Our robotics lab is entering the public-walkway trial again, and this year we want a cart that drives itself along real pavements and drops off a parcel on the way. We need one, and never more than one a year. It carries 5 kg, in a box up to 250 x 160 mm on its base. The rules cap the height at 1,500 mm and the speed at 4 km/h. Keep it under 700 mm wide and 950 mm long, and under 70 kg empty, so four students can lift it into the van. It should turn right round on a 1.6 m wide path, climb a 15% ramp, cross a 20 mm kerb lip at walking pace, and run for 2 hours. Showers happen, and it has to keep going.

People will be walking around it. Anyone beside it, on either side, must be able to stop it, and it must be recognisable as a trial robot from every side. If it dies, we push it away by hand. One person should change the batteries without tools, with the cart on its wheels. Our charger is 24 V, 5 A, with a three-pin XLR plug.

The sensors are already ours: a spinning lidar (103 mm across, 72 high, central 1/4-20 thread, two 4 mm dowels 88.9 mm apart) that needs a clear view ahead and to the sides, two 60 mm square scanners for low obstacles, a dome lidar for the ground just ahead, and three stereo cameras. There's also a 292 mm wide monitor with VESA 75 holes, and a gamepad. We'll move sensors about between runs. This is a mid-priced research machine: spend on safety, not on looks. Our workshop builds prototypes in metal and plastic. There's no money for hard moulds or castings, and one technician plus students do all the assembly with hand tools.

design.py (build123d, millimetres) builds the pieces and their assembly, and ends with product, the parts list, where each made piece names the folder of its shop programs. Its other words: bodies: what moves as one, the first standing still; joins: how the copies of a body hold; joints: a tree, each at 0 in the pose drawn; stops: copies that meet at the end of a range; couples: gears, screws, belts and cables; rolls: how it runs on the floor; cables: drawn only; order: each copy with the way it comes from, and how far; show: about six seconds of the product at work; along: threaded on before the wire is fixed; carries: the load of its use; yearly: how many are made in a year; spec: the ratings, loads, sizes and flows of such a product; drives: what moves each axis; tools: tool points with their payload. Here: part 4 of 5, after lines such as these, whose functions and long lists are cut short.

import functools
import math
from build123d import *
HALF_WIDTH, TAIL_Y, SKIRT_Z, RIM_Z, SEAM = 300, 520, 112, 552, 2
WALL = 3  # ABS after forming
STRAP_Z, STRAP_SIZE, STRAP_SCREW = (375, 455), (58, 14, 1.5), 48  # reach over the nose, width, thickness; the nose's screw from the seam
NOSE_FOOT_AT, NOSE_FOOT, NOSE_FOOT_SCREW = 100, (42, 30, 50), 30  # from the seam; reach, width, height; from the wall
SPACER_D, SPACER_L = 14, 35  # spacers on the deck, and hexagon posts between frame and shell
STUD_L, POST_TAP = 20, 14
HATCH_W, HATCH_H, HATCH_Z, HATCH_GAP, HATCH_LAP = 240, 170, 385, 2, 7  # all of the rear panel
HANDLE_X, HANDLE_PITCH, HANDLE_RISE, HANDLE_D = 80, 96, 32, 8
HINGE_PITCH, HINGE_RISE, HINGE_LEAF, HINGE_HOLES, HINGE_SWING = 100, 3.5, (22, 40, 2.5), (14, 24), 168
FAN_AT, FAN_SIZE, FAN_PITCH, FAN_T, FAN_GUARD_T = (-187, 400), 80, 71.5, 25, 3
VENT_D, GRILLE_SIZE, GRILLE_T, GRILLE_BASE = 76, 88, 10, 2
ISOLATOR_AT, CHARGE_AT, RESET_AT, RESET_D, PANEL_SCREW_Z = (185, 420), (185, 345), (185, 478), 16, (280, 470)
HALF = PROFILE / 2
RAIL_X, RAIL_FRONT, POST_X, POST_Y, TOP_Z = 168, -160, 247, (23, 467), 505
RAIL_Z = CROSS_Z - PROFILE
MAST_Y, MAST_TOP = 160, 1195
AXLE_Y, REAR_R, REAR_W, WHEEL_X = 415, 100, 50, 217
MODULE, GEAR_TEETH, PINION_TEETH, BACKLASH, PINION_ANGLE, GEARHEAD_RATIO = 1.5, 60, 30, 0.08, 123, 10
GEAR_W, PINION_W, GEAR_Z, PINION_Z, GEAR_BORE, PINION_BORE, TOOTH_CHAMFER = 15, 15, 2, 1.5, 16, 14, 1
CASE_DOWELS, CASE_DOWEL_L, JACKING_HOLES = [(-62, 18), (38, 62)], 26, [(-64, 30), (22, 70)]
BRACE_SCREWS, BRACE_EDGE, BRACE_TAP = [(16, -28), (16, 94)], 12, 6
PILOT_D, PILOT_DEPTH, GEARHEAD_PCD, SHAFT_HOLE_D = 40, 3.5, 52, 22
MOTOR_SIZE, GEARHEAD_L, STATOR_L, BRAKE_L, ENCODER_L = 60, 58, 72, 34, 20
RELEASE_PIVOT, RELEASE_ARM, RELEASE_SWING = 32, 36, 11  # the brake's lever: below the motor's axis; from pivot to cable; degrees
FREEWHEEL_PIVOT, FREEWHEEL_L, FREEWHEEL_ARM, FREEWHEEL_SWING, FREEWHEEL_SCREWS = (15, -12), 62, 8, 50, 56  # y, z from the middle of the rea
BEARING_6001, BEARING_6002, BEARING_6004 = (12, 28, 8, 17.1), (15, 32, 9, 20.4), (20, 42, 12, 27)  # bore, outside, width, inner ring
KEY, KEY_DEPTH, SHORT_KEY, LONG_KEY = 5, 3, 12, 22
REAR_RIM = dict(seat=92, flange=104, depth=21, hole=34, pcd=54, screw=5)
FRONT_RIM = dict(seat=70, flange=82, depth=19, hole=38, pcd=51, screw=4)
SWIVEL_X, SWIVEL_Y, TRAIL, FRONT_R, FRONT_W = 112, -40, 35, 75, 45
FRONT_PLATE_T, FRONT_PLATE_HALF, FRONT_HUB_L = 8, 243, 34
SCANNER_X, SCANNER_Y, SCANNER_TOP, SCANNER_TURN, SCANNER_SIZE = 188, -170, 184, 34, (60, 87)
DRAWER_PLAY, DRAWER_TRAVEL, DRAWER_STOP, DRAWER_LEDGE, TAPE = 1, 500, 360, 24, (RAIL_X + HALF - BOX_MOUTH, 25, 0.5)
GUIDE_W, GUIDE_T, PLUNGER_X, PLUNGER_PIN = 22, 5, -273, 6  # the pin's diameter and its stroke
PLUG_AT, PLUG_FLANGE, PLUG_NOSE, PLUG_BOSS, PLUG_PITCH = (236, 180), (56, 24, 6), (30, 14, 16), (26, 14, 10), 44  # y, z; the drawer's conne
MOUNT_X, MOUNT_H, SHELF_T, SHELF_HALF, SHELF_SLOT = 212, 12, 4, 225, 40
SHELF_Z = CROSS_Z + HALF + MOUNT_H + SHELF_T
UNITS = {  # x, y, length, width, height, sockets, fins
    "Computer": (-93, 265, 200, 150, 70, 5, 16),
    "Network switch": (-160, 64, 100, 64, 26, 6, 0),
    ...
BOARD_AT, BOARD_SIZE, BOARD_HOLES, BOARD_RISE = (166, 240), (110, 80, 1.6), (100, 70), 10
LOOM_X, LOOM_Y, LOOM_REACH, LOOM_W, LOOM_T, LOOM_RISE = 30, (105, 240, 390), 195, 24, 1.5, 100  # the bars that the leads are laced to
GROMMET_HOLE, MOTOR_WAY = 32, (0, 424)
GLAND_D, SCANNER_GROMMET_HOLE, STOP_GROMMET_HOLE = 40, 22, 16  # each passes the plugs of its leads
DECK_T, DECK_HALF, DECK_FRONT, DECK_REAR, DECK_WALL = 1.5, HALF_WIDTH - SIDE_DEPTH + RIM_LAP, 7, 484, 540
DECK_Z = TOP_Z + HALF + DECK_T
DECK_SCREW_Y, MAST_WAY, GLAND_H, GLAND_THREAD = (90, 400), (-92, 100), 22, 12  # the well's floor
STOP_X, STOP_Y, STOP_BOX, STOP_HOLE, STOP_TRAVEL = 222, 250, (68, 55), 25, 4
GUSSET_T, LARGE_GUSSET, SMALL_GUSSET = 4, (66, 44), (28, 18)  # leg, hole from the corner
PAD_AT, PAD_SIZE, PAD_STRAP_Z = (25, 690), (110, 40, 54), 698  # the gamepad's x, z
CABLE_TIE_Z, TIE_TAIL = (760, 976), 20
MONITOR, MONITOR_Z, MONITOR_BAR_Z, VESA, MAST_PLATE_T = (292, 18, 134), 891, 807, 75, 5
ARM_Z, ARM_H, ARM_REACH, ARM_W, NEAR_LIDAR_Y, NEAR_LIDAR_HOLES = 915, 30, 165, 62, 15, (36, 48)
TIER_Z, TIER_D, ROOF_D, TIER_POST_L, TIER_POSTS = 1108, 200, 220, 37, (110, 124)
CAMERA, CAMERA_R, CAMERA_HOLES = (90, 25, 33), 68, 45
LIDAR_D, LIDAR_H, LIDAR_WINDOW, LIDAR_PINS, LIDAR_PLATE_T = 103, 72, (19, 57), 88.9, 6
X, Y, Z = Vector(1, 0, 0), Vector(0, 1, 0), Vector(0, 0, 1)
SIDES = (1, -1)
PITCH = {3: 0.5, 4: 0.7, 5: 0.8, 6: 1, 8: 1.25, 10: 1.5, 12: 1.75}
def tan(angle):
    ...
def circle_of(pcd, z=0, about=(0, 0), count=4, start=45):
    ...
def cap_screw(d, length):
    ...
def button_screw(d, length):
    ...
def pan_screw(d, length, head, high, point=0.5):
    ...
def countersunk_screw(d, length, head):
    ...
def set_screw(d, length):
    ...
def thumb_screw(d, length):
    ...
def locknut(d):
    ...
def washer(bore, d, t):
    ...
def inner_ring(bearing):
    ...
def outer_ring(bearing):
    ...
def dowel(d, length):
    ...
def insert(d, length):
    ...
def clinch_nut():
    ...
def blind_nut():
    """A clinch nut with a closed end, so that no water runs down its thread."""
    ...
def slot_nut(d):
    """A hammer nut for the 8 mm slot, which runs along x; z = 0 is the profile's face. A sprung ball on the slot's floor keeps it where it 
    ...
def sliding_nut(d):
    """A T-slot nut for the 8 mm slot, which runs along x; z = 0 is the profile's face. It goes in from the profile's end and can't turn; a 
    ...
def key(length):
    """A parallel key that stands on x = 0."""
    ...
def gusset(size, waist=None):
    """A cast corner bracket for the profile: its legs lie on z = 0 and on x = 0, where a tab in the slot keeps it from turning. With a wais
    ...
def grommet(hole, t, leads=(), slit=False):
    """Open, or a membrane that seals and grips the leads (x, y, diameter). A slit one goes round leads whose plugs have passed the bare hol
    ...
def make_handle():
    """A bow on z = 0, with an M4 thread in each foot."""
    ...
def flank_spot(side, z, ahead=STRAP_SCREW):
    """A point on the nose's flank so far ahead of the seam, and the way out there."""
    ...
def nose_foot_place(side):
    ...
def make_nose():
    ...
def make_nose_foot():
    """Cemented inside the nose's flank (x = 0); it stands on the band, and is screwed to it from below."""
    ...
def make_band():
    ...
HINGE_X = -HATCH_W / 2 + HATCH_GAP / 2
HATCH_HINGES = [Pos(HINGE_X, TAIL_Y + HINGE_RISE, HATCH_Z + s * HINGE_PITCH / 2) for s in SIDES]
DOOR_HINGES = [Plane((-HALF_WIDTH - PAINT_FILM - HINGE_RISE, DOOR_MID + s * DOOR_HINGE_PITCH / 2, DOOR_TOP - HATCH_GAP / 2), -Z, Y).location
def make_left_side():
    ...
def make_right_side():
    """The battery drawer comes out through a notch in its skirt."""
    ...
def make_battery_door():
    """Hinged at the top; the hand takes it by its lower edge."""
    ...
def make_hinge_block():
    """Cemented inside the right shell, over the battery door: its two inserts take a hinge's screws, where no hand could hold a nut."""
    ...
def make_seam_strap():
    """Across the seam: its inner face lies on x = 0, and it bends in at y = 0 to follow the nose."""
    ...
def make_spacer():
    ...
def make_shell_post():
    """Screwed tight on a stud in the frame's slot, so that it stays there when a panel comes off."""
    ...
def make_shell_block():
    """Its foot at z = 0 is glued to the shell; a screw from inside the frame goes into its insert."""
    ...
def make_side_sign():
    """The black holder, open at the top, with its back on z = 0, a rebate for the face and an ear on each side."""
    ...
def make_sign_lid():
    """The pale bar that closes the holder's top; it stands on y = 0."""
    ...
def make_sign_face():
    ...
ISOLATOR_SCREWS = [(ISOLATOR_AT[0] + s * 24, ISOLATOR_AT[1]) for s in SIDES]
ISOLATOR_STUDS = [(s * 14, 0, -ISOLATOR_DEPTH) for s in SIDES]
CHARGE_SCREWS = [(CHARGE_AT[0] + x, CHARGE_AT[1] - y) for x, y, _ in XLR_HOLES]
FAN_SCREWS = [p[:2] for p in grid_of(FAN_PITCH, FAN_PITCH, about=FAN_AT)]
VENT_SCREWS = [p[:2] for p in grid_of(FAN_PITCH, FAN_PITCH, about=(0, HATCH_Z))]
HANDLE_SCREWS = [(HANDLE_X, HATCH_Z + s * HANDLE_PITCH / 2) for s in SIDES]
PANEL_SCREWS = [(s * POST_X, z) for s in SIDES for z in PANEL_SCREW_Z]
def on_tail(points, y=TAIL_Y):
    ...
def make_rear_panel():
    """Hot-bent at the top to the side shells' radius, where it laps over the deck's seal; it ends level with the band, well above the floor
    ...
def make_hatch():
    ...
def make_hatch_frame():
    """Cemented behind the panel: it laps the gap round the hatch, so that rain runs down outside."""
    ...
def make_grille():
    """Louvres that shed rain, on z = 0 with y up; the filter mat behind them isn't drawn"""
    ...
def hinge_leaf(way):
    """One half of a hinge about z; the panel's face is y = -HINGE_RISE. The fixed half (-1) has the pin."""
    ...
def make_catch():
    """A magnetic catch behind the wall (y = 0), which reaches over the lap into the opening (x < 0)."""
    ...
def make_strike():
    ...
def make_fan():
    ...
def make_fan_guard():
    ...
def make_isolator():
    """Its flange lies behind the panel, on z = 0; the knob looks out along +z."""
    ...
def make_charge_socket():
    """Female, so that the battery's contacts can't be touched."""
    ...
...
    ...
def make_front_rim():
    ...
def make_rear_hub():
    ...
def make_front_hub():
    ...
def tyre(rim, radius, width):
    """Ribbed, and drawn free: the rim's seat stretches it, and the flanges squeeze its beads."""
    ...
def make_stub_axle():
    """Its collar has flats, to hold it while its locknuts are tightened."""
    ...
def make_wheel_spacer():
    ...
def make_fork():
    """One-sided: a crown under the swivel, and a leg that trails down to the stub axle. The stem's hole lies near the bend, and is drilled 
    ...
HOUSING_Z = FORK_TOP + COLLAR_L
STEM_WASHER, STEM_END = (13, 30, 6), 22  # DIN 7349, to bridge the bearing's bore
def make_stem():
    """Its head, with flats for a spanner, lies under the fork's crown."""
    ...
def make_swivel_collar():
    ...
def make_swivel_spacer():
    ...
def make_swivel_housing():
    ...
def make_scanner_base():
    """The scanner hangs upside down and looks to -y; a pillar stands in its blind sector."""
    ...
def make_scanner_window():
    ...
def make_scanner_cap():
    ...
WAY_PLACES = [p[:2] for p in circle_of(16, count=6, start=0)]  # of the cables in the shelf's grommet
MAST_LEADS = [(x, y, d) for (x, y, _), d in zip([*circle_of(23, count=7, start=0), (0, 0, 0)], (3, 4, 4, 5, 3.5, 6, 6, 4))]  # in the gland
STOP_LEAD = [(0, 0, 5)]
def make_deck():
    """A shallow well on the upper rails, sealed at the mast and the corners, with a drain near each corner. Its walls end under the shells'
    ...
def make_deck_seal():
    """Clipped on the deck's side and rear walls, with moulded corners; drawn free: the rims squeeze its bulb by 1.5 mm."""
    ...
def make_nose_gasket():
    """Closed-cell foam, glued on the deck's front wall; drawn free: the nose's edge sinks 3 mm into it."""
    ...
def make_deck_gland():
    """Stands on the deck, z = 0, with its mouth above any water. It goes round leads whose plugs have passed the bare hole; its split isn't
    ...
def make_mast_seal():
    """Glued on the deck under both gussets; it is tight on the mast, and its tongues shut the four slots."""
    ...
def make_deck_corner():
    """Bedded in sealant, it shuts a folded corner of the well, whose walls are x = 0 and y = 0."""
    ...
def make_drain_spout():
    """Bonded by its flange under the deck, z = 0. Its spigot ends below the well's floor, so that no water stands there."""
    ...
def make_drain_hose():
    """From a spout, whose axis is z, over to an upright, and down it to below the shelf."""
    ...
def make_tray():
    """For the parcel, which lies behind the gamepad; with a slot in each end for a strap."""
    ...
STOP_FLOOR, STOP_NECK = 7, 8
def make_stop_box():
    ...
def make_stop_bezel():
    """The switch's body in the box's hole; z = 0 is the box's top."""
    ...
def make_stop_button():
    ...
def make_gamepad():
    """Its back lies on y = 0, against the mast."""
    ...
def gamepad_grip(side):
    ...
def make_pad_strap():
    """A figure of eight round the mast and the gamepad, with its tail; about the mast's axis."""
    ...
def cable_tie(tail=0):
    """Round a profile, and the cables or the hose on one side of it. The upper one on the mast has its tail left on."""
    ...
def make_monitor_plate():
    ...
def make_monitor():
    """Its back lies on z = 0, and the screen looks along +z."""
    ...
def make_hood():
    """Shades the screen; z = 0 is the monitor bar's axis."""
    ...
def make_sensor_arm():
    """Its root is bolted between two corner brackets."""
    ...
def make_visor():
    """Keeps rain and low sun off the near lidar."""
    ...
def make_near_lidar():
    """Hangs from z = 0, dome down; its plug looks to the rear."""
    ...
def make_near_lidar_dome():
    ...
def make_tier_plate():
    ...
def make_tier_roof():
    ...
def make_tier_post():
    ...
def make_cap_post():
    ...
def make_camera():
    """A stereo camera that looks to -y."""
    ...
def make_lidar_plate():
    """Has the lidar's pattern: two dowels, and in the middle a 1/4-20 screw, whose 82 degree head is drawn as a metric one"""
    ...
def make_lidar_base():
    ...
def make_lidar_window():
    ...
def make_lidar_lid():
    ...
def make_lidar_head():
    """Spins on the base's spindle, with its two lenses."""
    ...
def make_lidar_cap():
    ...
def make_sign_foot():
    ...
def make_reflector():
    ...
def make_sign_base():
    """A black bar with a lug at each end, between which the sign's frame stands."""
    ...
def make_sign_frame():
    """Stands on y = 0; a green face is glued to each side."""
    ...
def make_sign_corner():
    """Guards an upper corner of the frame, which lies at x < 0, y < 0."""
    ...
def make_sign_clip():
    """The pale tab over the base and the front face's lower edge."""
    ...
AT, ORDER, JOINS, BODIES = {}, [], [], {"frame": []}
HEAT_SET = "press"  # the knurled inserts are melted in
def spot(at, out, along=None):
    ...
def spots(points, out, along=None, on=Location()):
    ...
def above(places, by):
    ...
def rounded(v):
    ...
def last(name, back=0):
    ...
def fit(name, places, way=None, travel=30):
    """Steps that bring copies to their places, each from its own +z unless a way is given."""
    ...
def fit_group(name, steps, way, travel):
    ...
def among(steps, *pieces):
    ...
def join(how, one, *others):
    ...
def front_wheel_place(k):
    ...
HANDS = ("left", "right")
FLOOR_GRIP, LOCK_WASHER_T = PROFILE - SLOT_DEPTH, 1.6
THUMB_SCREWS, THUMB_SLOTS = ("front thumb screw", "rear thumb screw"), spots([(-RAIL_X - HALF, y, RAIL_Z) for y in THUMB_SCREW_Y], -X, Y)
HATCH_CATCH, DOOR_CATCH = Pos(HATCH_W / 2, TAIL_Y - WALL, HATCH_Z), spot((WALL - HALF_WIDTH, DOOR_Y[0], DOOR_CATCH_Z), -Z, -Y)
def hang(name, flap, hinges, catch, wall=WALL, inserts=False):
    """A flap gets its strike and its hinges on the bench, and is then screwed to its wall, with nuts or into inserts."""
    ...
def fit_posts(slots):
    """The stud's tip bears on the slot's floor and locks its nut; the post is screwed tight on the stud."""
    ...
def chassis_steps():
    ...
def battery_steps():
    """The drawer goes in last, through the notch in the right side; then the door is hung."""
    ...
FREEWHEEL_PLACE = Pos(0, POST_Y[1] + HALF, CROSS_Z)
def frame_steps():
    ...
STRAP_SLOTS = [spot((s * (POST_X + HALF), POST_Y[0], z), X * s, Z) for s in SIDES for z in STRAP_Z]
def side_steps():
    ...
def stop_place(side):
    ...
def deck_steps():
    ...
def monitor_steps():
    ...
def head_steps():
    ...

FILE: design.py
def closing_steps():
    inside = TAIL_Y - WALL
    fan, reset = spot(*on_tail([FAN_AT], inside), -Y, X), spot(*on_tail([RESET_AT]), Y)
    panel = fit("Rear panel", Location()) + fit("Fan", fan) + fit("Grille", spot(*on_tail([FAN_AT]), Y, -X)) + fit("Fan screw", spots(on_tail(FAN_SCREWS, TAIL_Y + GRILLE_BASE), Y))
    panel += fit("Fan guard", fan * Pos(0, 0, FAN_T)) + fit("Fan screw", spots(on_tail(FAN_SCREWS, inside - FAN_T - FAN_GUARD_T), -Y))
    panel += fit("Isolator", spot(*on_tail([ISOLATOR_AT], inside), Y, X), -Y) + fit("Charge socket", spot(*on_tail([CHARGE_AT], inside), Y, X), -Y)
    panel += fit("Stud boot", above(spots(ISOLATOR_STUDS, -Z, -X, AT["Isolator"][0]), POST_L))
    join("press", "Isolator-1", *among(panel, "Stud boot"))
    panel += fit("Mast screw", spots(on_tail(ISOLATOR_SCREWS), Y)) + fit("Socket screw", spots(on_tail(CHARGE_SCREWS), Y))
    panel += fit("Reset button", reset) + fit("Reset nut", reset * spot((0, 0, -WALL), -Z))
    panel += fit("Hatch frame", spot((0, inside, HATCH_Z), -Y, X)) + fit("Catch", HATCH_CATCH, -Y)
    join("glue", "Rear panel-1", "Hatch frame-1", last("Catch"))
    door = fit("Hatch", Location(), Y) + fit("Grille", spot((0, TAIL_Y, HATCH_Z), Y, -X))
    door += fit("Hinge screw", spots(on_tail(VENT_SCREWS, TAIL_Y + GRILLE_BASE), Y)) + fit("Locknut M4", spots(on_tail(VENT_SCREWS, inside), -Y))
    door += fit("Handle", spot((HANDLE_X, TAIL_Y, HATCH_Z), Y, Z)) + fit("Mast screw", spots(on_tail(HANDLE_SCREWS, inside), -Y))
    panel += hang("hatch", door, HATCH_HINGES, HATCH_CATCH)
    slots = spots(on_tail(PANEL_SCREWS, POST_Y[1] + HALF), Y, Z)
    steps = fit_posts(slots) + fit_group("rear panel", panel, Y, 80) + fit("Shell screw", above(slots, SPACER_L + WALL))

    flanks = [spot(*flank_spot(s, z)) for s in SIDES for z in STRAP_Z]
    nose, soles = fit("Nose", Location()), [nose_foot_place(s) * spot((NOSE_FOOT_SCREW, 0, 0), -Z) for s in SIDES]
    for s, sole in zip(SIDES, soles):
        nose += fit("Nose foot", nose_foot_place(s), -Z) + fit("Insert M5", sole)
        join("glue", "Nose-1", last("Nose foot"))
        join(HEAT_SET, last("Nose foot"), last("Insert M5"))
        nose += fit("Seam strap", [Pos(s * HALF_WIDTH, 0, z) * Rot(0, 90 - 90 * s, 0) for z in STRAP_Z], X * s)
    nose += fit("Hinge screw", above(flanks, STRAP_SIZE[2])) + fit("Locknut M4", [p * spot((0, 0, -WALL), -Z) for p in flanks])
    steps += fit_group("nose", nose, -Y, 60) + fit("Shell screw", above(STRAP_SLOTS, SPACER_L + WALL + STRAP_SIZE[2]))
    return steps + fit("Large washer", above(soles, WALL)) + fit("Shell screw", above(soles, WALL + 2))


STEPS = chassis_steps() + frame_steps() + deck_steps() + side_steps() + monitor_steps() + head_steps() + closing_steps() + battery_steps()
ORDER += STEPS


# ---------------------------------------------------------------- cables
def cable(d, finish, *points, on="frame", bend=3.5):
    """Straight runs between the points, with a bend of so many diameters' radius at each."""
    points, through = [Vector(p) for p in points], []
    ways = [(b - a).normalized() for a, b in zip(points, points[1:])]
    backs = [0, *(bend * d * tan(a.get_angle(b) / 2) for a, b in zip(ways, ways[1:])), 0]
    for a, b, way, start, end in zip(points, points[1:], ways, backs, backs[1:]):
        room = (b - a).length - start - end
        for p in (a + way * start, b - way * end) if room > 2 else (a + way * (start + room / 2),):
            through.append([on, [round(c, 1) for c in p], rounded(way)])
    return {"d": d, "finish": finish, "through": through}


def plug(name, k):
    if name == "Control board":
        return Vector(*BOARD_AT, SHELF_Z + BOARD_RISE + BOARD_SIZE[2]) + Vector(*BOARD_PLUGS[k])
    return Vector(*UNITS[name][:2], SHELF_Z) + unit_socket(name, k)


def at_height(p, z):
    return Vector(Vector(p).X, Vector(p).Y, z)


def arch(z, a, *rest):
    """Up from the first point, across at height z by way of any others, and down to the last."""
    return [a, *(at_height(p, z) for p in (a, *rest)), rest[-1]]


def in_way(way, k, z):
    """The k-th cable's place in a grommet."""
    return Vector(*way, z) + Vector(*WAY_PLACES[k])


RED, BLACK, GREY, BLUE = "red rubber", "black rubber", "dark grey rubber", "#27408b rubber"
LOOM_ROOT = (0, LOOM_Y[2])
LOOM_BARS = {  # the outer end of each stretch, and its inner end
    (LOOM_REACH, LOOM_Y[1]): (LOOM_X, LOOM_Y[1]),
    **{(s * LOOM_REACH, y): (s * LOOM_X, y) for s in SIDES for y in LOOM_Y[::2]},
    **{(s * LOOM_X, a): (s * LOOM_X, b) for s in SIDES for a, b in zip(LOOM_Y, LOOM_Y[1:])},
    **{(s * LOOM_X, LOOM_Y[2]): LOOM_ROOT for s in SIDES},
}
LANE_PITCH, LANES_TAKEN = 6, set()


def onto_loom(p):
    """The nearest point of the bars, and the stretches from there to the root."""
    nearest = lambda ends: Vector(*(sorted((a, b, c))[1] for a, b, c in zip(*ends, p)))
    bar = min(LOOM_BARS.items(), key=lambda ends: (nearest(ends) - at_height(p, 0)).length)
    chain = [bar[0]]
    while chain[-1] != LOOM_ROOT:
        chain.append(LOOM_BARS[chain[-1]])
    return nearest(bar), chain


def laced(a, b):
    """From over or under one point to the other, along the loom's bars in the lowest free lane."""
    (first, up), (last, down) = onto_loom(a), onto_loom(b)
    fork = next(node for node in up if node in down)
    up, down = up[:up.index(fork)], down[:down.index(fork)]
    stretches = up + down + ([] if up and down else [fork])
    lane = next(n for n in range(99) if not any((s, n) in LANES_TAKEN for s in stretches))
    LANES_TAKEN.update((s, lane) for s in stretches)
    aside, z = Vector(1, 1) * (lane % 4 - 1.5) * (LANE_PITCH - 0.5), LOOM_Z + LOOM_T + LANE_PITCH * (lane // 4 + 1)
    way = [p + aside for p in (first, *map(Vector, up[1:] + [fork] * bool(up or down) + down[:0:-1]), last)]
    for end in (at_height(a, 0), at_height(b, 0)):  # a lead leaves out a corner that is too near for its bend, and joins its bar at a slant
        while way and (way[0] - end).length < 60 and (way[0] - (way[1] if len(way) > 1 else end)).length < 45:
            way.pop(0)
        if len(way) > 1 and (way[1] - way[0]).length > 60:
            way[0] += (way[1] - way[0]).normalized() * 28
        way.reverse()
    return [at_height(p, z) for p in (a, *way, b)]


def lead(d, finish, start, end):
    """Each end is a socket (unit, number), or points from outside toward the shelf. Between near sockets a lead arches under the loom."""
    a, b = ([plug(*e)] if isinstance(e[0], str) else [Vector(p) for p in e] for e in (start, end))
    under = LOOM_Z - 8 - 7 * (len(LEADS) % 3)
    near = at_height(a[-1] - b[-1], 0).length < 150 and max(a[-1].Z, b[-1].Z) < under - 3.5 * d
    LEADS.append(cable(d, finish, *a, *([at_height(p[-1], under) for p in (a, b)] if near else laced(a[-1], b[-1])), *b[::-1]))


LEADS = []


def from_panel(at, deep, to_x, z):
    """From the rear panel sideways to the loom: slack enough to draw the panel back and unplug it."""
    start = Vector(at[0], TAIL_Y - WALL - deep, at[1])
    bend = start - Y * 24
    return [start, bend, *([at_height(bend, z)] if z != at[1] else []), (to_x, LOOM_Y[2] + 40, z)]


def power_leads():
    """Lugs and plugs at the cables' ends aren't drawn"""
    plus, minus = (Vector(DRAWER_HALF - PLUG_BOSS[2], PLUG_AT[0] - s * 6, PLUG_AT[1]) for s in SIDES)
    fused = (AT["Main fuse"][0] * Pos(0, FUSE_SIZE[1] - FUSE_SIZE[0] / 2, FUSE_SIZE[2] / 2)).position
    boots = [(place * Pos(BOOT_MOUTH)).position for place in AT["Terminal boot"]]
    LEADS.extend([
        cable(6, BLACK, *arch(boots[0].Z + 24, *boots[:2]), on="drawer"),
        cable(6, RED, fused, at_height(fused, plus.Z), (110, fused.Y, plus.Z), (110, plus.Y, plus.Z), plus, on="drawer"),
        cable(6, BLACK, boots[2], at_height(boots[2], minus.Z), (-100, minus.Y, minus.Z), minus, on="drawer"),
    ])
    socket = lambda n: [(x, PLUG_AT[0] + 8 * n, PLUG_AT[1]) for x in (SOCKET_X + PLUG_BOSS[2], SOCKET_X + PLUG_BOSS[2] + 24)]
    studs = {s: (place * Pos(BOOT_MOUTH)).position for s, place in zip(SIDES, AT["Stud boot"])}
    isolator = lambda s: [studs[s], at_height(studs[s], 334), (50 + 12 * s, LOOM_Y[2] + 50, 334)]  # down first, so that no drop runs into a boot
    charger = lambda n: from_panel((CHARGE_AT[0] + 6 * n, CHARGE_AT[1]), 26, 40 + 10 * n, CHARGE_AT[1])
    for line in [
        (6, RED, socket(0), isolator(1)),
        (6, RED, socket(1), ("Charge fuse", 1)),
        (6, BLACK, socket(-1), ("Fuse box", 0)),
        (6, RED, isolator(-1), ("Battery guard", 0)),
        (6, RED, ("Battery guard", 2), ("Fuse box", 1)),
        (3, BLACK, ("Battery guard", 1), ("Fuse box", 2)),
        (4, RED, charger(-1), ("Charge fuse", 0)),
        (4, BLACK, charger(0), ("Fuse box", 10)),
        (3, GREY, charger(1), ("Control board", "charger")),
        (6, RED, ("Fuse box", 3), ("First stop relay", 0)),
        (6, RED, ("First stop relay", 2), ("Second stop relay", 0)),
        (3, RED, ("Second stop relay", 1), ("Precharge resistor", 0)),
        (3, RED, ("Second stop relay", 4), ("Precharge resistor", 1)),
        (5, RED, ("Second stop relay", 2), ("Left driver", 3)),
        (5, RED, ("Second stop relay", 3), ("Right driver", 3)),
        (5, BLACK, ("Fuse box", 4), ("Left driver", 2)),
        (5, BLACK, ("Fuse box", 5), ("Right driver", 2)),
        (5, BLACK, ("Fuse box", 6), ("Logic converter", 0)),
        (5, BLACK, ("Fuse box", 7), ("Computer converter", 0)),
        (5, BLACK, ("Fuse box", 8), ("Sensor converter", 0)),
        (4, BLACK, ("Fuse box", 9), ("Control board", "supply")),
        (5, BLACK, ("Computer converter", 1), ("Computer", 3)),
        (4, BLACK, ("Logic converter", 1), ("USB hub", 6)),
        (5, BLACK, ("Sensor converter", 1), ("Sensor fuse box", 0)),
        (3, BLACK, ("Sensor fuse box", 1), [(FAN_AT[0] + 20, TAIL_Y - WALL - FAN_T / 2, FAN_AT[1] + FAN_SIZE / 2), (FAN_AT[0] + 20, TAIL_Y - WALL - FAN_T / 2, 466), (-50, LOOM_Y[2] + 40, 466)]),
        (4, BLACK, ("Sensor fuse box", 3), ("Network switch", 5)),
        (4, BLACK, ("Sensor fuse box", 6), ("Lidar interface", 2)),
        (4, BLACK, ("Sensor fuse box", 7), ("Near lidar interface", 2)),
    ]:
        lead(*line)


def signal_leads():
    usb, switch = plug("Control board", "USB") + Z * 6, (FREEWHEEL_PLACE * Pos(10, 15, 12)).position
    for line in [
        *((5, RED, [stop_place(s).position + Z * STOP_FLOOR], ("Safety relay", k)) for k, s in enumerate(SIDES)),
        *((2.5, GREY, from_panel((RESET_AT[0], RESET_AT[1] + 4 * s), 28, 20 - 4 * s, RESET_AT[1] + 4 * s), ("Safety relay", 2 + k)) for k, s in enumerate(SIDES)),
        (5, GREY, ("Safety relay", 4), ("Control board", "stop loop")),
        (3, GREY, ("Safety relay", 5), ("First stop relay", 6)),
        (3, GREY, ("Safety relay", 6), ("Second stop relay", 6)),
        (3, GREY, ("Control board", "first relay"), ("First stop relay", 5)),
        (3, GREY, ("Control board", "second relay"), ("Second stop relay", 5)),
        (5, RED, [switch, switch + Z * 26, (150, switch.Y - 8, switch.Z + 26)], ("Safety relay", 7)),
        (4, GREY, ("Control board", "left driver"), ("Left driver", 1)),
        (4, GREY, ("Control board", "right driver"), ("Right driver", 1)),
        (4, GREY, [usb, usb + X * 18], ("Computer", 4)),
        (5, BLUE, ("Network switch", 4), ("Computer", 2)),
        (5, BLUE, ("Network switch", 2), ("Lidar interface", 1)),
        (5, BLUE, ("Network switch", 3), ("Near lidar interface", 1)),
        (4, GREY, ("USB hub", 5), ("Computer", 1)),
        (3, GREY, ("Inertial unit", 0), ("USB hub", 4)),
    ]:
        lead(*line)


def drive_leads():
    ways = {"left": (4, 5, 0), "right": (3, 2, 1)}
    for k, hand in enumerate(HANDS):
        for n, (part, d) in enumerate((("motor", 7), ("brake", 4), ("encoder", 4))):
            start = (AT["Gearhead"][k] * Pos(0, MOTOR_SIZE / 2 + 2, MOTOR_LEADS[part])).position
            end = (f"{hand.title()} driver", 0) if part == "motor" else ("Control board", f"{hand} {part}")
            lead(d, BLACK if part == "motor" else GREY, [start, start + Z * 20, in_way(MOTOR_WAY, ways[hand][n], 258)], end)


def scanner_leads():
    """Each scanner has a data lead to the switch and a 12 V lead to the sensors' fuse box."""
    for k, s in enumerate(SIDES):
        for n, end in zip(SIDES, (("Network switch", 1 - k), ("Sensor fuse box", 4 + k))):
            at = lambda x: (scanner_place(s) * Pos(s * x, SCANNER_LEAD[1] + 3 * n, SCANNER_TOP - 18)).position
            top = at_height(at(SCANNER_LEAD[0]), RAIL_Z + 3 * n)
            lead(4.5, BLACK, [at(SCANNER_SIZE[0] / 2), at(SCANNER_LEAD[0]), top, (top.X, 40, top.Z), (s * (SHELF_HALF + 11), 76 + 3 * n, top.Z)], end)


def bowden_cables():
    """From each brake's lever, through its stop and round the motors, to the freewheel lever's drum; the left one passes a window of the brace."""
    cables = []
    for k, (hand, s) in enumerate(zip(HANDS, SIDES)):
        start = (AT["Gearhead"][k] * Pos(RELEASE_CABLE)).position
        end = (FREEWHEEL_PLACE * Pos(-s * FREEWHEEL_CABLE_X, FREEWHEEL_PIVOT[0] + FREEWHEEL_ARM, FREEWHEEL_PIVOT[1] - 3)).position
        turn = start - X * s * 90
        cables.append(cable(5, BLACK, start, turn, (turn.X, end.Y, start.Z + 30 * (k + 1)), at_height(end, 165), end, bend=8))
        cables[-1]["through"][0][0], cables[-1]["through"][-1][0] = f"{hand} release", "freewheel"
    return cables


def mast_leads():
    """Out of the deck's gland, up the mast's right side, and behind it through the camera tier. The monitor's and the gamepad's hang in loops."""
    rear, camera_z, camera_back = MAST_Y + HALF, TIER_Z + MAST_PLATE_T + 16, CAMERA_R - CAMERA[1] / 2
    tier = lambda x, y, lane: [(*lane, 735), (*lane, 985), (lane[0], y, 1035), (x, y, 1085)]
    lanes = [(-HALF - 5 - 7 * (k // 4), MAST_Y - 11 + 7 * (k % 4)) for k in range(5)]
    port_z, lidar_z = ARM_Z - 18, MAST_TOP + LIDAR_PLATE_T + 10
    monitor = lambda x, z: [(x, MAST_Y - 4, z), (x, rear + MAST_PLATE_T, z)]
    pad = Vector(PAD_AT[0], rear + PAD_SIZE[1] / 2, PAD_AT[1] - PAD_SIZE[2] / 2)
    runs = [
        (BLACK, ("Near lidar interface", 0), 6, [(*lanes[0], 735), (*lanes[0], port_z), (lanes[0][0], 105, port_z), (0, 75, port_z), (0, NEAR_LIDAR_Y + 42.5, port_z)]),
        (GREY, ("Lidar interface", 0), 5, [*tier(3, 197, lanes[1]), (3, 197, lidar_z - 42), (0, 262, lidar_z - 42), (0, 262, lidar_z), (0, MAST_Y + LIDAR_D / 2 + 9, lidar_z)]),
        (BLACK, ("USB hub", 0), 7, [*tier(-8, 197, lanes[2]), (-8, 197, camera_z + 9), (-38, 197, camera_z + 9), (-38, MAST_Y - camera_back, camera_z + 9)]),
        (BLACK, ("USB hub", 1), 1, [*tier(9, 187, lanes[3]), (9, 187, camera_z), (camera_back, 187, camera_z)]),
        (GREY, ("Computer", 0), 3, [(-39, MAST_Y - 4, 690), (-35, MAST_Y - 4, 750), (-70, MAST_Y - 4, 800), *monitor(-100, 872)]),
        (BLACK, ("Sensor fuse box", 2), 4, [(-99, 130, 702), (-90, 130, 751), (-60, 144, 800), *monitor(-115, 850)]),
        (BLACK, ("USB hub", 2), 2, [*tier(-9, 187, lanes[4]), (-9, 187, camera_z), (-camera_back, 187, camera_z)]),
        (BLACK, ("USB hub", 3), 0, [(76, 120, 560), (147, 130, 553), (217, 170, 562), (247, 208, 577), (211, 208, 615), (105, 222, 634), at_height(pad, 640), pad]),
    ]
    for finish, source, slot, rest in runs:
        start, way = plug(*source), Vector(*MAST_WAY, DECK_Z + GLAND_H + 14) + Vector(*MAST_LEADS[slot][:2])
        inside = [at_height(start, 420), at_height(way, 480)] if at_height(start - way, 0).length < 150 else laced(start, way)
        LEADS.append(cable(MAST_LEADS[slot][2], finish, start, *inside, way, *rest))


for lay in (power_leads, signal_leads, drive_leads, scanner_leads, mast_leads):
    lay()


# ---------------------------------------------------------------- assembly
def placed(name, piece):
    return [place * piece for place in AT[name]]


if __name__ == "__main__":
    assembly = Compound(children=[
        # Shell
        *placed("Nose", make_nose()),  # Nose
        *placed("Band", make_band()),  # Band
        *placed("Left side", make_left_side()),  # Left side
        *placed("Right side", make_right_side()),  # Right side
        *placed("Rear panel", make_rear_panel()),  # Rear panel
        *placed("Hatch", make_hatch()),  # Hatch
        *placed("Hatch frame", make_hatch_frame()),  # Hatch frame
        *placed("Battery door", make_battery_door()),  # Battery door
        *placed("Deck", make_deck()),  # Deck
        *placed("Deck corner", make_deck_corner()),  # Deck corner
        *placed("Mast seal", make_mast_seal()),  # Mast seal
        *placed("Nose gasket", make_nose_gasket()),  # Nose gasket
        *placed("Seam strap", make_seam_strap()),  # Seam strap
        *placed("Spacer", make_spacer()),  # Spacer
        *placed("Shell post", make_shell_post()),  # Shell post
        *placed("Shell block", make_shell_block()),  # Shell block
        *placed("Hinge block", make_hinge_block()),  # Hinge block
        *placed("Nose foot", make_nose_foot()),  # Nose foot
        *placed("Side sign", make_side_sign()),  # Side sign
        *placed("Sign lid", make_sign_lid()),  # Sign lid
        *placed("Sign face", make_sign_face()),  # Sign face
        *placed("Tray", make_tray()),  # Tray
        # Frame
        *placed("Long rail", make_long_rail()),  # Long rail
        *placed("Lower cross rail", make_lower_cross_rail()),  # Lower cross rail
        *placed("Upper cross rail", make_upper_cross_rail()),  # Upper cross rail
        *placed("Upright", make_upright()),  # Upright
        *placed("Side rail", make_side_rail()),  # Side rail
        *placed("Mast", make_mast()),  # Mast
        *placed("Monitor bar", make_monitor_bar()),  # Monitor bar
        *placed("Mast clamp", make_mast_clamp()),  # Mast clamp
        *placed("Front plate", make_front_plate()),  # Front plate
        *placed("Mudguard", make_mudguard()),  # Mudguard
        *placed("Scanner bracket", make_scanner_bracket()),  # Scanner bracket
        *placed("Left guard", make_left_guard()),  # Left guard
        *placed("Right guard", make_right_guard()),  # Right guard
        *placed("Battery box", make_battery_box()),  # Battery box
        *placed("Battery drawer", make_battery_drawer()),  # Battery drawer
        *placed("Socket bracket", make_socket_bracket()),  # Socket bracket
        *placed("Battery bar", make_battery_bar()),  # Battery bar
        *placed("Drawer guide", make_drawer_guide()),  # Drawer guide
        *placed("Drawer shoe", make_drawer_shoe()),  # Drawer shoe
        *placed("Battery pad", make_battery_pad()),  # Battery pad
        *placed("Battery wedge", make_battery_wedge()),  # Battery wedge
        *placed("Shelf", make_shelf()),  # Shelf
        *placed("Loom frame", make_loom_frame()),  # Loom frame
        *placed("Control board", make_control_board()),  # Control board
        # Drives, wheels and casters
        *placed("Gear case", make_gear_case()),  # Gear case
        *placed("Motor plate", make_motor_plate()),  # Motor plate
        *placed("Drive brace", make_drive_brace()),  # Drive brace
        *placed("Axle", make_axle()),  # Axle
        *placed("Sleeve", make_sleeve()),  # Sleeve
        *placed("Collar", make_collar()),  # Collar
        *placed("Stem", make_stem()),  # Stem
        *placed("Swivel collar", make_swivel_collar()),  # Swivel collar
        *placed("Swivel spacer", make_swivel_spacer()),  # Swivel spacer
        *placed("Stub axle", make_stub_axle()),  # Stub axle
        *placed("Wheel spacer", make_wheel_spacer()),  # Wheel spacer
        *placed("Rear hub", make_rear_hub()),  # Rear hub
        *placed("Rear rim", make_rear_rim()),  # Rear rim
        *placed("Front hub", make_front_hub()),  # Front hub
        *placed("Front rim", make_front_rim()),  # Front rim
        *placed("Swivel housing", make_swivel_housing()),  # Swivel housing
        *placed("Fork", make_fork()),  # Fork
        # Mast
        *placed("Monitor plate", make_monitor_plate()),  # Monitor plate
        *placed("Hood", make_hood()),  # Hood
        *placed("Sensor arm", make_sensor_arm()),  # Sensor arm
        *placed("Visor", make_visor()),  # Visor
        *placed("Tier plate", make_tier_plate()),  # Tier plate
        *placed("Tier roof", make_tier_roof()),  # Tier roof
        *placed("Tier post", make_tier_post()),  # Tier post
        *placed("Cap post", make_cap_post()),  # Cap post
        *placed("Lidar plate", make_lidar_plate()),  # Lidar plate
        *placed("Lidar cap", make_lidar_cap()),  # Lidar cap
        *placed("Sign foot", make_sign_foot()),  # Sign foot
        *placed("Sign base", make_sign_base()),  # Sign base
        *placed("Sign frame", make_sign_frame()),  # Sign frame
        *placed("Sign corner", make_sign_corner()),  # Sign corner
        *placed("Sign clip", make_sign_clip()),  # Sign clip
        # Bought units
        *placed("Gearhead", make_gearhead()),  # Gearhead
        *placed("Gearhead output", make_gearhead_output()),  # Gearhead output
        *placed("Motor stator", make_motor_stator()),  # Motor stator
        *placed("Motor rotor", make_motor_rotor()),  # Motor rotor
        *placed("Brake", make_brake()),  # Brake
        *placed("Brake lever", make_brake_lever()),  # Brake lever
        *placed("Encoder", make_encoder()),  # Encoder
        *placed("Freewheel case", make_freewheel_case()),  # Freewheel case
        *placed("Freewheel lever", make_freewheel_lever()),  # Freewheel lever
        *placed("Gear", make_gear()),  # Gear
        *placed("Pinion", make_pinion()),  # Pinion
        *placed("Rear tyre", tyre(REAR_RIM, REAR_R, REAR_W)),  # Rear tyre
        *placed("Front tyre", tyre(FRONT_RIM, FRONT_R, FRONT_W)),  # Front tyre
        *placed("Battery", make_battery()),  # Battery
        *placed("Main fuse", make_main_fuse()),  # Main fuse
        *placed("Fuse cap", make_fuse_cap()),  # Fuse cap
        *placed("Terminal boot", make_terminal_boot()),  # Terminal boot
        *placed("Stud boot", make_terminal_boot()),  # Stud boot
        *placed("Plunger body", make_plunger_body()),  # Plunger body
        *placed("Plunger pin", make_plunger_pin()),  # Plunger pin
        *placed("Drawer plug", make_drawer_plug()),  # Drawer plug
        *placed("Drawer socket", make_drawer_socket()),  # Drawer socket
        *placed("Computer", make_unit("Computer")),  # Computer
        *placed("Network switch", make_unit("Network switch")),  # Network switch
        *placed("USB hub", make_unit("USB hub")),  # USB hub
        *placed("Inertial unit", make_unit("Inertial unit")),  # Inertial unit
        *placed("Logic converter", make_unit("Logic converter")),  # Logic converter
        *placed("Computer converter", make_unit("Computer converter")),  # Computer converter
        *placed("Sensor converter", make_unit("Sensor converter")),  # Sensor converter
        *placed("First stop relay", make_unit("First stop relay")),  # First stop relay
        *placed("Second stop relay", make_unit("Second stop relay")),  # Second stop relay
        *placed("Left driver", make_unit("Left driver")),  # Left driver
        *placed("Right driver", make_unit("Right driver")),  # Right driver
        *placed("Fuse box", make_unit("Fuse box")),  # Fuse box
        *placed("Sensor fuse box", make_unit("Sensor fuse box")),  # Sensor fuse box
        *placed("Charge fuse", make_unit("Charge fuse")),  # Charge fuse
        *placed("Battery guard", make_unit("Battery guard")),  # Battery guard
        *placed("Safety relay", make_unit("Safety relay")),  # Safety relay
        *placed("Precharge resistor", make_unit("Precharge resistor")),  # Precharge resistor
        *placed("Lidar interface", make_unit("Lidar interface")),  # Lidar interface
        *placed("Near lidar interface", make_unit("Near lidar interface")),  # Near lidar interface
        *placed("Fan", make_fan()),  # Fan
        *placed("Fan guard", make_fan_guard()),  # Fan guard
        *placed("Grille", make_grille()),  # Grille
        *placed("Isolator", make_isolator()),  # Isolator
        *placed("Charge socket", make_charge_socket()),  # Charge socket
        *placed("Reset button", make_reset_button()),  # Reset button

        *placed("Reset nut", panel_nut(RESET_D, 19, 3)),  # Reset nut
        *placed("Stop box", make_stop_box()),  # Stop box
        *placed("Stop bezel", make_stop_bezel()),  # Stop bezel
        *placed("Stop button", make_stop_button()),  # Stop button
        *placed("Scanner base", make_scanner_base()),  # Scanner base
        *placed("Scanner window", make_scanner_window()),  # Scanner window
        *placed("Scanner cap", make_scanner_cap()),  # Scanner cap
        *placed("Lidar base", make_lidar_base()),  # Lidar base
        *placed("Lidar window", make_lidar_window()),  # Lidar window
        *placed("Lidar lid", make_lidar_lid()),  # Lidar lid
        *placed("Lidar head", make_lidar_head()),  # Lidar head
        *placed("Near lidar", make_near_lidar()),  # Near lidar
        *placed("Near lidar dome", make_near_lidar_dome()),  # Near lidar dome
        *placed("Camera", make_camera()),  # Camera
        *placed("Monitor", make_monitor()),  # Monitor
        *placed("Gamepad", make_gamepad()),  # Gamepad
        *placed("Gamepad left grip", gamepad_grip(1)),  # Gamepad left grip
        *placed("Gamepad right grip", gamepad_grip(-1)),  # Gamepad right grip
        *placed("Gamepad strap", make_pad_strap()),  # Gamepad strap
        *placed("Cable tie", cable_tie()),  # Cable tie
        *placed("Upper cable tie", cable_tie(TIE_TAIL)),  # Upper cable tie
        *placed("Loom tie", loom_tie("Loom tie")),  # Loom tie
        *placed("Long loom tie", loom_tie("Long loom tie")),  # Long loom tie
        *placed("Deck seal", make_deck_seal()),  # Deck seal
        *placed("Drain spout", make_drain_spout()),  # Drain spout
        *placed("Drain hose", make_drain_hose()),  # Drain hose
        *placed("Slide tape", make_slide_tape()),  # Slide tape
        *placed("Reflector", make_reflector()),  # Reflector
        *placed("Hinge pin leaf", hinge_leaf(-1)),  # Hinge pin leaf
        *placed("Hinge leaf", hinge_leaf(1)),  # Hinge leaf
        *placed("Catch", make_catch()),  # Catch
        *placed("Strike", make_strike()),  # Strike
        *placed("Handle", make_handle()),  # Handle
        # Standard parts
        *placed("Axle bearing inner ring", inner_ring(BEARING_6002)),  # Axle bearing inner ring
        *placed("Axle bearing outer ring", outer_ring(BEARING_6002)),  # Axle bearing outer ring
        *placed("Swivel bearing inner ring", inner_ring(BEARING_6004)),  # Swivel bearing inner ring
        *placed("Swivel bearing outer ring", outer_ring(BEARING_6004)),  # Swivel bearing outer ring
        *placed("Wheel bearing inner ring", inner_ring(BEARING_6001)),  # Wheel bearing inner ring
        *placed("Wheel bearing outer ring", outer_ring(BEARING_6001)),  # Wheel bearing outer ring
        *placed("Shaft seal", make_seal()),  # Shaft seal
        *placed("Gear key", key(SHORT_KEY)),  # Gear key
        *placed("Pinion key", key(SHORT_KEY)),  # Pinion key
        *placed("Hub key", key(LONG_KEY)),  # Hub key
        *placed("Foot gusset", gusset(LARGE_GUSSET, 22)),  # Foot gusset
        *placed("Tier gusset", gusset(SMALL_GUSSET)),  # Tier gusset
        *placed("Gusset", gusset(SMALL_GUSSET)),  # Gusset
        *placed("Slot nut M5", slot_nut(5)),  # Slot nut M5
        *placed("Slot nut M6", slot_nut(6)),  # Slot nut M6
        *placed("Sliding nut M6", sliding_nut(6)),  # Sliding nut M6
        *placed("Rubber mount", make_rubber_mount()),  # Rubber mount
        *placed("Standoff", standoff(3, 5.5, BOARD_RISE)),  # Standoff
        *placed("Loom post", standoff(4, 7, LOOM_RISE)),  # Loom post
        *placed("Shelf grommet", grommet(GROMMET_HOLE, SHELF_T)),  # Shelf grommet
        *placed("Deck gland", make_deck_gland()),  # Deck gland
        *placed("Gland nut", panel_nut(GLAND_D, 46, 7)),  # Gland nut
        *placed("Stop grommet", grommet(STOP_GROMMET_HOLE, DECK_T, STOP_LEAD)),  # Stop grommet
        *placed("Plate grommet", grommet(SCANNER_GROMMET_HOLE, FRONT_PLATE_T, slit=True)),  # Plate grommet
        *placed("Clinch nut", blind_nut()),  # Clinch nut
        *placed("Bar nut", clinch_nut()),  # Bar nut
        *placed("Insert M5", insert(5, 8)),  # Insert M5
        *placed("Insert M4", insert(4, 6)),  # Insert M4
        *placed("Case dowel", dowel(4, CASE_DOWEL_L)),  # Case dowel
        *placed("Lidar dowel", dowel(4, 10)),  # Lidar dowel
        *placed("Locknut M4", locknut(4)),  # Locknut M4
        *placed("Locknut M5", locknut(5)),  # Locknut M5
        *placed("Locknut M10", locknut(10)),  # Locknut M10
        *placed("Locknut M12", locknut(12)),  # Locknut M12
        *placed("Washer M12", washer(13, 24, 2.5)),  # Washer M12
        *placed("Stem washer", washer(*STEM_WASHER)),  # Stem washer
        *placed("Large washer", washer(5.5, 18, 2)),  # Large washer
        *placed("Side washer", washer(5.5, 18, 2)),  # Side washer
        *placed("Washer M5", washer(5.3, 10, 1)),  # Washer M5
        *placed("Washer M6", washer(6.4, 12, 1.6)),  # Washer M6
        *placed("Sealing washer", washer(5.1, 12, 2)),  # Sealing washer
        *placed("Lock washer", washer(6.1, 9.9, LOCK_WASHER_T)),  # Lock washer
        *placed("Frame screw", cap_screw(8, 40)),  # Frame screw
        *placed("Rail screw", cap_screw(6, 30)),  # Rail screw
        *placed("Case bolt", cap_screw(6, 35)),  # Case bolt
        *placed("Brace screw", cap_screw(BRACE_TAP, 16)),  # Brace screw
        *placed("Clamp screw", cap_screw(6, 50)),  # Clamp screw
        *placed("Gearhead screw", cap_screw(5, 14)),  # Gearhead screw
        *placed("Case screw", cap_screw(4, 20)),  # Case screw
        *placed("Rear rim screw", cap_screw(5, 12)),  # Rear rim screw
        *placed("Front rim screw", cap_screw(4, 12)),  # Front rim screw
        *placed("Housing screw", cap_screw(5, 14)),  # Housing screw
        *placed("Block screw", cap_screw(5, 40)),  # Block screw
        *placed("Left stop screw", cap_screw(5, 50)),  # Left stop screw
        *placed("Right stop screw", cap_screw(5, 16)),  # Right stop screw
        *placed("Arm screw", cap_screw(3, 40)),  # Arm screw
        *placed("Board screw", cap_screw(3, 6)),  # Board screw
        *placed("Socket screw", cap_screw(3, 8)),  # Socket screw
        *placed("Terminal screw", cap_screw(5, 25)),  # Terminal screw
        *placed("Plate screw", button_screw(6, 14)),  # Plate screw
        *placed("Hood screw", button_screw(8, 12)),  # Hood screw
        *placed("Thumb screw", thumb_screw(6, 8)),  # Thumb screw
        *placed("Stud", set_screw(5, STUD_L)),  # Stud
        *placed("Box screw", button_screw(6, 8)),  # Box screw
        *placed("Pinion screw", button_screw(5, 10)),  # Pinion screw
        *placed("Shell screw", button_screw(5, 12)),  # Shell screw
        *placed("Side screw", button_screw(5, 12)),  # Side screw
        *placed("Cap screw", button_screw(5, 12)),  # Cap screw
        *placed("Gusset screw", button_screw(5, 10)),  # Gusset screw
        *placed("Deck screw", button_screw(5, 10)),  # Deck screw
        *placed("Shoe screw", button_screw(5, 10)),  # Shoe screw
        *placed("Shelf screw", button_screw(5, 10)),  # Shelf screw
        *placed("Spacer screw", button_screw(5, 45)),  # Spacer screw
        *placed("Arm bolt", button_screw(5, 45)),  # Arm bolt
        *placed("Bracket screw", button_screw(4, 12)),  # Bracket screw
        *placed("Scanner screw", button_screw(4, 10)),  # Scanner screw
        *placed("Bar screw", button_screw(4, 8)),  # Bar screw
        *placed("Plug screw", button_screw(4, 8)),  # Plug screw
        *placed("Unit screw", button_screw(4, 6)),  # Unit screw
        *placed("Mast screw", button_screw(4, 10)),  # Mast screw
        *placed("Post screw", button_screw(4, 12)),  # Post screw
        *placed("Hinge screw", button_screw(4, 12)),  # Hinge screw
        *placed("Monitor plate screw", countersunk_screw(5, 12, 11.2)),  # Monitor plate screw
        *placed("Guide screw", countersunk_screw(5, 12, 11.2)),  # Guide screw
        *placed("Fan screw", pan_screw(4.8, 13, 9.1, 4, 3.8)),  # Fan screw
        *placed("Sign screw", cap_screw(4, 60)),  # Sign screw
        *placed("Lidar screw", countersunk_screw(6.35, 12.7, 14.8)),  # Lidar screw
    ])


def made(folder, material, finish):
    return {"folder": folder, "material": material, "finish": finish}


def bought(name, finish, material, grams, **more):
    return {"bought": name, "finish": finish, "material": material, "grams": grams, **more}


def female(d, points, way, depth, pitch=None):
    return [{"male": False, "d": d, "pitch": pitch or PITCH[d], "from": rounded(p), "to": rounded(Vector(p) + way * depth)} for p in points]


def male(d, top, length, pitch=None):
    return [{"male": True, "d": d, "pitch": pitch or PITCH[d], "from": [0, 0, top], "to": [0, 0, top - length]}]


def hinge(name, on, moves, at, axis, **more):
    return {"name": name, "type": "hinge", "on": on, "moves": moves, "at": rounded(at), "axis": rounded(axis), **more}


SKY = "#a5d5ea paint"
PLATE, SHEET, EXTRUSION, STAINLESS = "aluminium 6061-T6", "aluminium 5052-H32", "aluminium 6063-T6", "stainless steel 303"
PIN_STEEL, GUARD_STEEL = "steel C45", "structural steel S355"
GEARMOTOR = "brushless motor 24 V 150 W 3000 rpm with 10:1 planetary gearbox, spring-applied brake 24 V 1 N m with cable release and 100-line encoder"
STOP = "emergency stop button 40 mm in its box, latching, two positive-opening contacts 24 V 3 A"
SCANNER = "planar laser scanner 12 V 8 W, 270 degrees"
LIDAR = "16-beam spinning lidar with its motor, 12 V 8 W"
NEAR_LIDAR = "dome lidar 12 V 6.5 W"
GAMEPAD = "gamepad, USB 5 V 0.5 W"
HINGE = "torque hinge 44 x 40, 0.4 N m"
FREEWHEEL = "twin-cable brake release lever, latching in both places, with a sealed switch of two positive-opening contacts 24 V 3 A"
STOP_RELAY = "contactor 24 V 40 A with a force-guided feedback contact, coil 24 V 4 W"
PLUNGER = "index plunger M10 x 1 with knob, pin 6 x 6, spring 10 N"
GLAND = "split cable gland M40 x 1.5 for eight plugged cables, IP66, with its nut"
RESET = "push button 16 mm, sealed, 24 V 1 A, with its nut"
THUMB_TURN = 8 * 360

SPUR_RATIO = GEAR_TEETH / PINION_TEETH
MOTOR_TORQUE, MOTOR_RPM, EFFICIENCY = 0.48, 3000, 0.86
WHEEL_TORQUE = round(MOTOR_TORQUE * GEARHEAD_RATIO * SPUR_RATIO * EFFICIENCY, 1)
WHEEL_SPEED = MOTOR_RPM * 6 / GEARHEAD_RATIO / SPUR_RATIO  # degrees a second; the controller caps it at 4 km/h
JOINTS, COUPLES, DRIVES = [], [], []
for k, hand in enumerate(HANDS):
    n, motor, wheel = k + 1, AT["Gearhead"][k].position, front_wheel_place(k)
    JOINTS += [
        hinge(f"{hand} wheel", "frame", f"{hand} wheel", (SIDES[k] * WHEEL_X, AXLE_Y, REAR_R), X),
        hinge(f"{hand} pinion", "frame", f"{hand} pinion", motor, X),
        hinge(f"{hand} rotor", "frame", f"{hand} rotor", motor, X),
        hinge(f"{hand} swivel", "frame", f"{hand} fork", (SIDES[k] * SWIVEL_X, SWIVEL_Y, HOUSING_Z), Z),
        hinge(f"{hand} front wheel", f"{hand} fork", f"{hand} front wheel", wheel.position, -wheel.z_axis.direction),
        hinge(f"{hand} release", "frame", f"{hand} release", (AT["Gearhead"][k] * Pos(0, *RELEASE_AT)).position, AT["Gearhead"][k].x_axis.direction, range=[0, RELEASE_SWING]),
        {"name": f"{hand} stop", "type": "slide", "on": "frame", "moves": f"{hand} stop", "at": rounded(AT["Stop button"][k].position), "axis": [0, 0, -1], "range": [0, STOP_TRAVEL], "holds_by": [f"Stop button-{n}", f"Stop bezel-{n}"]},
    ]
    COUPLES += [
        {"follows": f"{hand} pinion", "drive": f"{hand} wheel", "ratio": -SPUR_RATIO, "between": [f"Pinion-{n}", f"Gear-{n}"]},
        {"follows": f"{hand} rotor", "drive": f"{hand} pinion", "ratio": GEARHEAD_RATIO, "between": [f"Motor rotor-{n}", f"Gearhead output-{n}"], "unit": True},
        {"follows": f"{hand} release", "drive": "freewheel", "ratio": RELEASE_SWING / FREEWHEEL_SWING, "cable": True},
    ]
    DRIVES.append({"joint": f"{hand} wheel", "by": [f"Motor stator-{n}", f"Motor rotor-{n}"], "rated": WHEEL_TORQUE, "peak": 2 * WHEEL_TORQUE, "speed": WHEEL_SPEED, "brake": True})
JOINTS += [
    hinge("lidar scan", "frame", "lidar head", AT["Lidar head"][0].position, Z),
    hinge("hatch", "frame", "hatch", (HINGE_X, TAIL_Y + HINGE_RISE, HATCH_Z), Z, range=[0, HINGE_SWING], holds_by=["Hinge leaf-1", "Hinge pin leaf-1"]),
    hinge("freewheel", "frame", "freewheel", (FREEWHEEL_PLACE * Pos(0, *FREEWHEEL_PIVOT)).position, X, range=[0, FREEWHEEL_SWING], holds_by=["Freewheel lever-1", "Freewheel case-1"]),
    hinge("battery door", "frame", "battery door", DOOR_HINGES[0].position, Y, range=[0, HINGE_SWING], holds_by=["Hinge leaf-3", "Hinge pin leaf-3"]),
    *({"name": name, "type": "screw", "on": "frame", "moves": name, "at": rounded(slot.position), "axis": [-1, 0, 0], "pitch": PITCH[6], "range": [0, THUMB_TURN], "comes_out": True} for name, slot in zip(THUMB_SCREWS, THUMB_SLOTS)),
    {"name": "drawer catch", "type": "slide", "on": "frame", "moves": "drawer catch", "at": rounded(AT["Plunger pin"][0].position), "axis": [0, 0, 1], "range": [0, PLUNGER_PIN], "holds_by": "hand"},
    # The catch stops the drawer where its upper handle is clear of the shell; it comes right out only with the knob lifted.
    {"name": "drawer", "type": "slide", "on": "frame", "moves": "drawer", "at": [0, BATTERY_Y, DRAWER_LOW], "axis": [-1, 0, 0], "range": [0, DRAWER_TRAVEL], "comes_out": True,
     "holds_by": ["Thumb screw-1", "Battery drawer-1"], "after": {"battery door": HINGE_SWING, "drawer catch": PLUNGER_PIN, **dict.fromkeys(THUMB_SCREWS, THUMB_TURN)}},
]
# The lidar's own motor; its torque is an estimate.
DRIVES.append({"joint": "lidar scan", "by": ["Lidar base-1", "Lidar head-1"], "rated": 0.02, "peak": 0.05, "speed": 3600})
RUN = 900
FRONT_TURN = round(math.degrees(RUN / FRONT_R))

product = {
    "name": "Outdoor autonomous delivery cart",
    "yearly": 1,
    "pieces": {
        # Shell
        "Nose": made("nose", "ABS", SKY),
        "Band": made("band", "ABS", SKY),
        "Left side": made("left_side", "ABS", SKY),
        "Right side": made("right_side", "ABS", SKY),
        "Rear panel": made("rear_panel", "ABS", SKY),
        "Hatch": made("hatch", "ABS", SKY),
        "Hatch frame": made("hatch_frame", "ABS", "white plastic"),
        "Battery door": made("battery_door", "ABS", SKY),
        "Deck": made("deck", SHEET, SKY),
        "Deck corner": made("deck_corner", "PETG", "#a5d5ea plastic"),
        "Mast seal": made("mast_seal", "rubber EPDM", "black rubber"),
        "Nose gasket": made("nose_gasket", "foam", "#c8d0d4 foam"),
        "Seam strap": made("seam_strap", SHEET, SKY),
        "Spacer": made("spacer", "acetal (POM)", "black plastic"),
        "Shell post": made("shell_post", PLATE, "aluminium"),
        "Shell block": made("shell_block", "ABS", "white plastic"),
        "Hinge block": made("hinge_block", "ABS", "white plastic"),
        "Nose foot": made("nose_foot", "ABS", "white plastic"),
        "Side sign": made("side_sign", "PETG", "black plastic"),
        "Sign lid": made("sign_lid", "PETG", "#eadfd8 plastic"),
        "Sign face": made("sign_face", "acrylic", "#3fae5a plastic"),
        "Tray": made("tray", SHEET, "white paint"),
        # Frame
        "Long rail": made("long_rail", EXTRUSION, "aluminium"),
        "Lower cross rail": made("lower_cross_rail", EXTRUSION, "aluminium"),
        "Upper cross rail": made("upper_cross_rail", EXTRUSION, "aluminium"),
        "Upright": made("upright", EXTRUSION, "aluminium"),
        "Side rail": made("side_rail", EXTRUSION, "aluminium"),
        "Mast": made("mast", EXTRUSION, "aluminium"),
        "Monitor bar": made("monitor_bar", EXTRUSION, "aluminium"),
        "Mast clamp": made("mast_clamp", PLATE, "aluminium"),
        "Front plate": made("front_plate", PLATE, "aluminium"),
        "Mudguard": made("mudguard", SHEET, "aluminium"),
        "Scanner bracket": made("scanner_bracket", SHEET, "aluminium"),
        "Left guard": made("left_guard", GUARD_STEEL, "zinc steel"),
        "Right guard": made("right_guard", GUARD_STEEL, "zinc steel"),
        "Battery box": made("battery_box", SHEET, "#1d2a52 paint"),
        "Battery drawer": made("battery_drawer", SHEET, "aluminium"),
        "Socket bracket": made("socket_bracket", SHEET, "aluminium"),
        "Battery bar": made("battery_bar", SHEET, "aluminium"),
        "Drawer guide": made("drawer_guide", PLATE, "aluminium"),
        "Drawer shoe": made("drawer_shoe", "PETG", "black plastic"),
        "Battery pad": made("battery_pad", "foam", "black foam"),
        "Battery wedge": made("battery_wedge", "foam", "black foam"),
        "Shelf": made("shelf", SHEET, "aluminium"),
        "Loom frame": made("loom_frame", SHEET, "dark grey paint"),
        "Control board": made("control_board", "FR4", "green plastic"),
        # Drives, wheels and casters
        "Gear case": made("gear_case", PLATE, "black anodised aluminium"),
        "Motor plate": made("motor_plate", PLATE, "black anodised aluminium"),
        "Drive brace": made("drive_brace", SHEET, "aluminium"),
        "Axle": made("axle", STAINLESS, "stainless steel"),
        "Sleeve": made("sleeve", STAINLESS, "stainless steel"),
        "Collar": made("collar", STAINLESS, "stainless steel"),
        "Stem": made("stem", PIN_STEEL, "zinc steel"),
        "Swivel collar": made("swivel_collar", STAINLESS, "stainless steel"),
        "Swivel spacer": made("swivel_spacer", PLATE, "aluminium"),
        "Stub axle": made("stub_axle", PIN_STEEL, "zinc steel"),
        "Wheel spacer": made("wheel_spacer", STAINLESS, "stainless steel"),
        "Rear hub": made("rear_hub", PLATE, "aluminium"),
        "Rear rim": made("rear_rim", PLATE, "aluminium"),
        "Front hub": made("front_hub", PLATE, "aluminium"),
        "Front rim": made("front_rim", PLATE, "aluminium"),
        "Swivel housing": made("swivel_housing", PLATE, "aluminium"),
        "Fork": made("fork", GUARD_STEEL, "zinc steel"),
        # Mast
        "Monitor plate": made("monitor_plate", PLATE, "dark grey anodised aluminium"),
        "Hood": made("hood", SHEET, "#c9bb9b paint"),
        "Sensor arm": made("sensor_arm", "PETG", "white plastic"),
        "Visor": made("visor", SHEET, "#2a62b5 paint"),
        "Tier plate": made("tier_plate", PLATE, "black anodised aluminium"),
        "Tier roof": made("tier_roof", "acrylic", "white plastic"),
        "Tier post": made("tier_post", PLATE, "aluminium"),
        "Cap post": made("cap_post", PLATE, "aluminium"),
        "Lidar plate": made("lidar_plate", PLATE, "aluminium"),
        "Lidar cap": made("lidar_cap", PLATE, "black anodised aluminium"),
        "Sign foot": made("sign_foot", "PETG", "black plastic"),
        "Sign base": made("sign_base", "PETG", "black plastic"),
        "Sign frame": made("sign_frame", "PETG", "#eadfd8 plastic"),
        "Sign corner": made("sign_corner", "PETG", "black plastic"),
        "Sign clip": made("sign_clip", "PETG", "#eadfd8 plastic"),
        # Bought units
        "Gearhead": bought(GEARMOTOR, "steel", "steel", 750, threads=female(5, circle_of(GEARHEAD_PCD), -Z, 10)),
        "Gearhead output": bought(GEARMOTOR, "steel", "steel", 200, threads=female(5, [(0, 0, OUTPUT_SHOULDER + PINION_W - 0.5)], -Z, 12)),
        "Motor stator": bought(GEARMOTOR, "black paint", "steel", 800),
        "Motor rotor": bought(GEARMOTOR, "steel", "steel", 300),
        "Brake": bought(GEARMOTOR, "zinc steel", "steel", 380),
        "Brake lever": bought(GEARMOTOR, "zinc steel", "steel", 11),
        "Encoder": bought(GEARMOTOR, "black plastic", "PA6-GF30", 40),
        "Freewheel case": bought(FREEWHEEL, "black plastic", "PA6-GF30", 75),
        "Freewheel lever": bought(FREEWHEEL, "#e0c020 plastic", "PA6-GF30", 20),
        "Gear": bought("spur gear module 1.5, 60 teeth, 15 wide, bore 16 with keyway", "blackened steel", "steel C45", 720),
        "Pinion": bought("spur gear module 1.5, 30 teeth, 15 wide, bore 14 with keyway", "blackened steel", "steel C45", 165),
        "Rear tyre": bought("foam-filled tyre 200 x 50", "black rubber", "rubber NR", 650),
        "Front tyre": bought("foam-filled tyre 150 x 45", "black rubber", "rubber NR", 340),
        "Battery": bought("sealed lead battery 12 V 22 Ah", "#20294a plastic", "ABS", 6200, threads=female(5, TERMINALS, -Y, 9)),
        "Main fuse": bought("battery terminal fuse 40 A with its cover", "#c0281e plastic", "PA6-GF30", 60),
        "Fuse cap": bought("insulating cap for an M5 screw head", "red rubber", "rubber EPDM", 1),
        "Terminal boot": bought("battery terminal boot 12 mm", "black rubber", "rubber EPDM", 3),
        "Stud boot": bought("battery terminal boot 12 mm", "red rubber", "rubber EPDM", 3),
        "Plunger body": bought(PLUNGER, "stainless steel", "stainless steel 303", 15, threads=male(10, 0, GUIDE_T, 1)),
        "Plunger pin": bought(PLUNGER, "#e0c020 plastic", "stainless steel 303", 12),
        "Drawer plug": bought("blind-mate drawer plug, two poles, touch-proof, 24 V 50 A", "black plastic", "PA6-GF30", 40, threads=female(4, PLUG_HOLES, Z, PLUG_FLANGE[2])),
        "Drawer socket": bought("blind-mate drawer socket, two poles, floating, 24 V 50 A", "black plastic", "PA6-GF30", 45, threads=female(4, PLUG_HOLES, Z, PLUG_FLANGE[2])),
        "Computer": bought("fanless computer with graphics processor 19 V 60 W", "dark grey paint", "aluminium", 2200),
        "Network switch": bought("network switch 12 V 4 W, five ports", "dark grey paint", "aluminium", 260),
        "USB hub": bought("powered USB 3 hub 5 V 3 A", "black paint", "aluminium", 130),
        "Inertial unit": bought("inertial unit, 9 axes, USB 5 V 0.5 W", "#c0281e paint", "aluminium", 55),
        "Logic converter": bought("DC converter 24 V to 5 V 5 A", "aluminium", "aluminium", 200),
        "Computer converter": bought("DC converter 24 V to 19 V 6 A", "aluminium", "aluminium", 240),
        "Sensor converter": bought("DC converter 24 V to 12 V 7 A", "aluminium", "aluminium", 240),
        "First stop relay": bought(STOP_RELAY, "black plastic", "PA6-GF30", 150),
        "Second stop relay": bought(STOP_RELAY, "black plastic", "PA6-GF30", 150),
        "Left driver": bought("brushless motor driver 24 V 10 A, 20 A peak", "aluminium", "aluminium", 260),
        "Right driver": bought("brushless motor driver 24 V 10 A, 20 A peak", "aluminium", "aluminium", 260),
        "Fuse box": bought("blade fuse box with minus bus, fuses 30, 7.5, 7.5, 3 and 3 A", "black plastic", "PA6-GF30", 190),
        "Sensor fuse box": bought("mini blade fuse box 12 V with minus bus, seven fuses 2 A", "black plastic", "PA6-GF30", 80),
        "Charge fuse": bought("blade fuse holder with fuse 7.5 A", "black plastic", "PA6-GF30", 20),
        "Battery guard": bought("low-voltage disconnect 24 V 65 A, off at 22 V", "#27408b plastic", "PA6-GF30", 100),
        "Safety relay": bought("two-channel safety relay 24 V 2 W with cross-fault detection and monitored reset, two outputs 6 A", "#e0c020 plastic", "PA6", 130),
        "Precharge resistor": bought("wirewound resistor 22 ohm 25 W in aluminium", "aluminium", "aluminium", 16),
        "Lidar interface": bought("interface box of the spinning lidar, 12 V and Ethernet", "dark grey plastic", "ABS", 70),
        "Near lidar interface": bought("splitter of the dome lidar, 12 V and Ethernet", "black plastic", "ABS", 25),
        "Fan": bought("fan 80 x 25, 12 V 2 W", "black plastic", "PBT-GF30", 85),
        "Fan guard": bought("finger guard 80 x 80", "black plastic", "PA6", 10),
        "Grille": bought("louvred filter grille for an 80 mm fan, splash-proof", "grey plastic", "ABS", 35),
        "Isolator": bought("battery isolator switch 24 V 100 A", "#c0281e plastic", "PA6-GF30", 150, threads=female(4, [(s * 24, 0, 0) for s in SIDES], -Z, 10)),
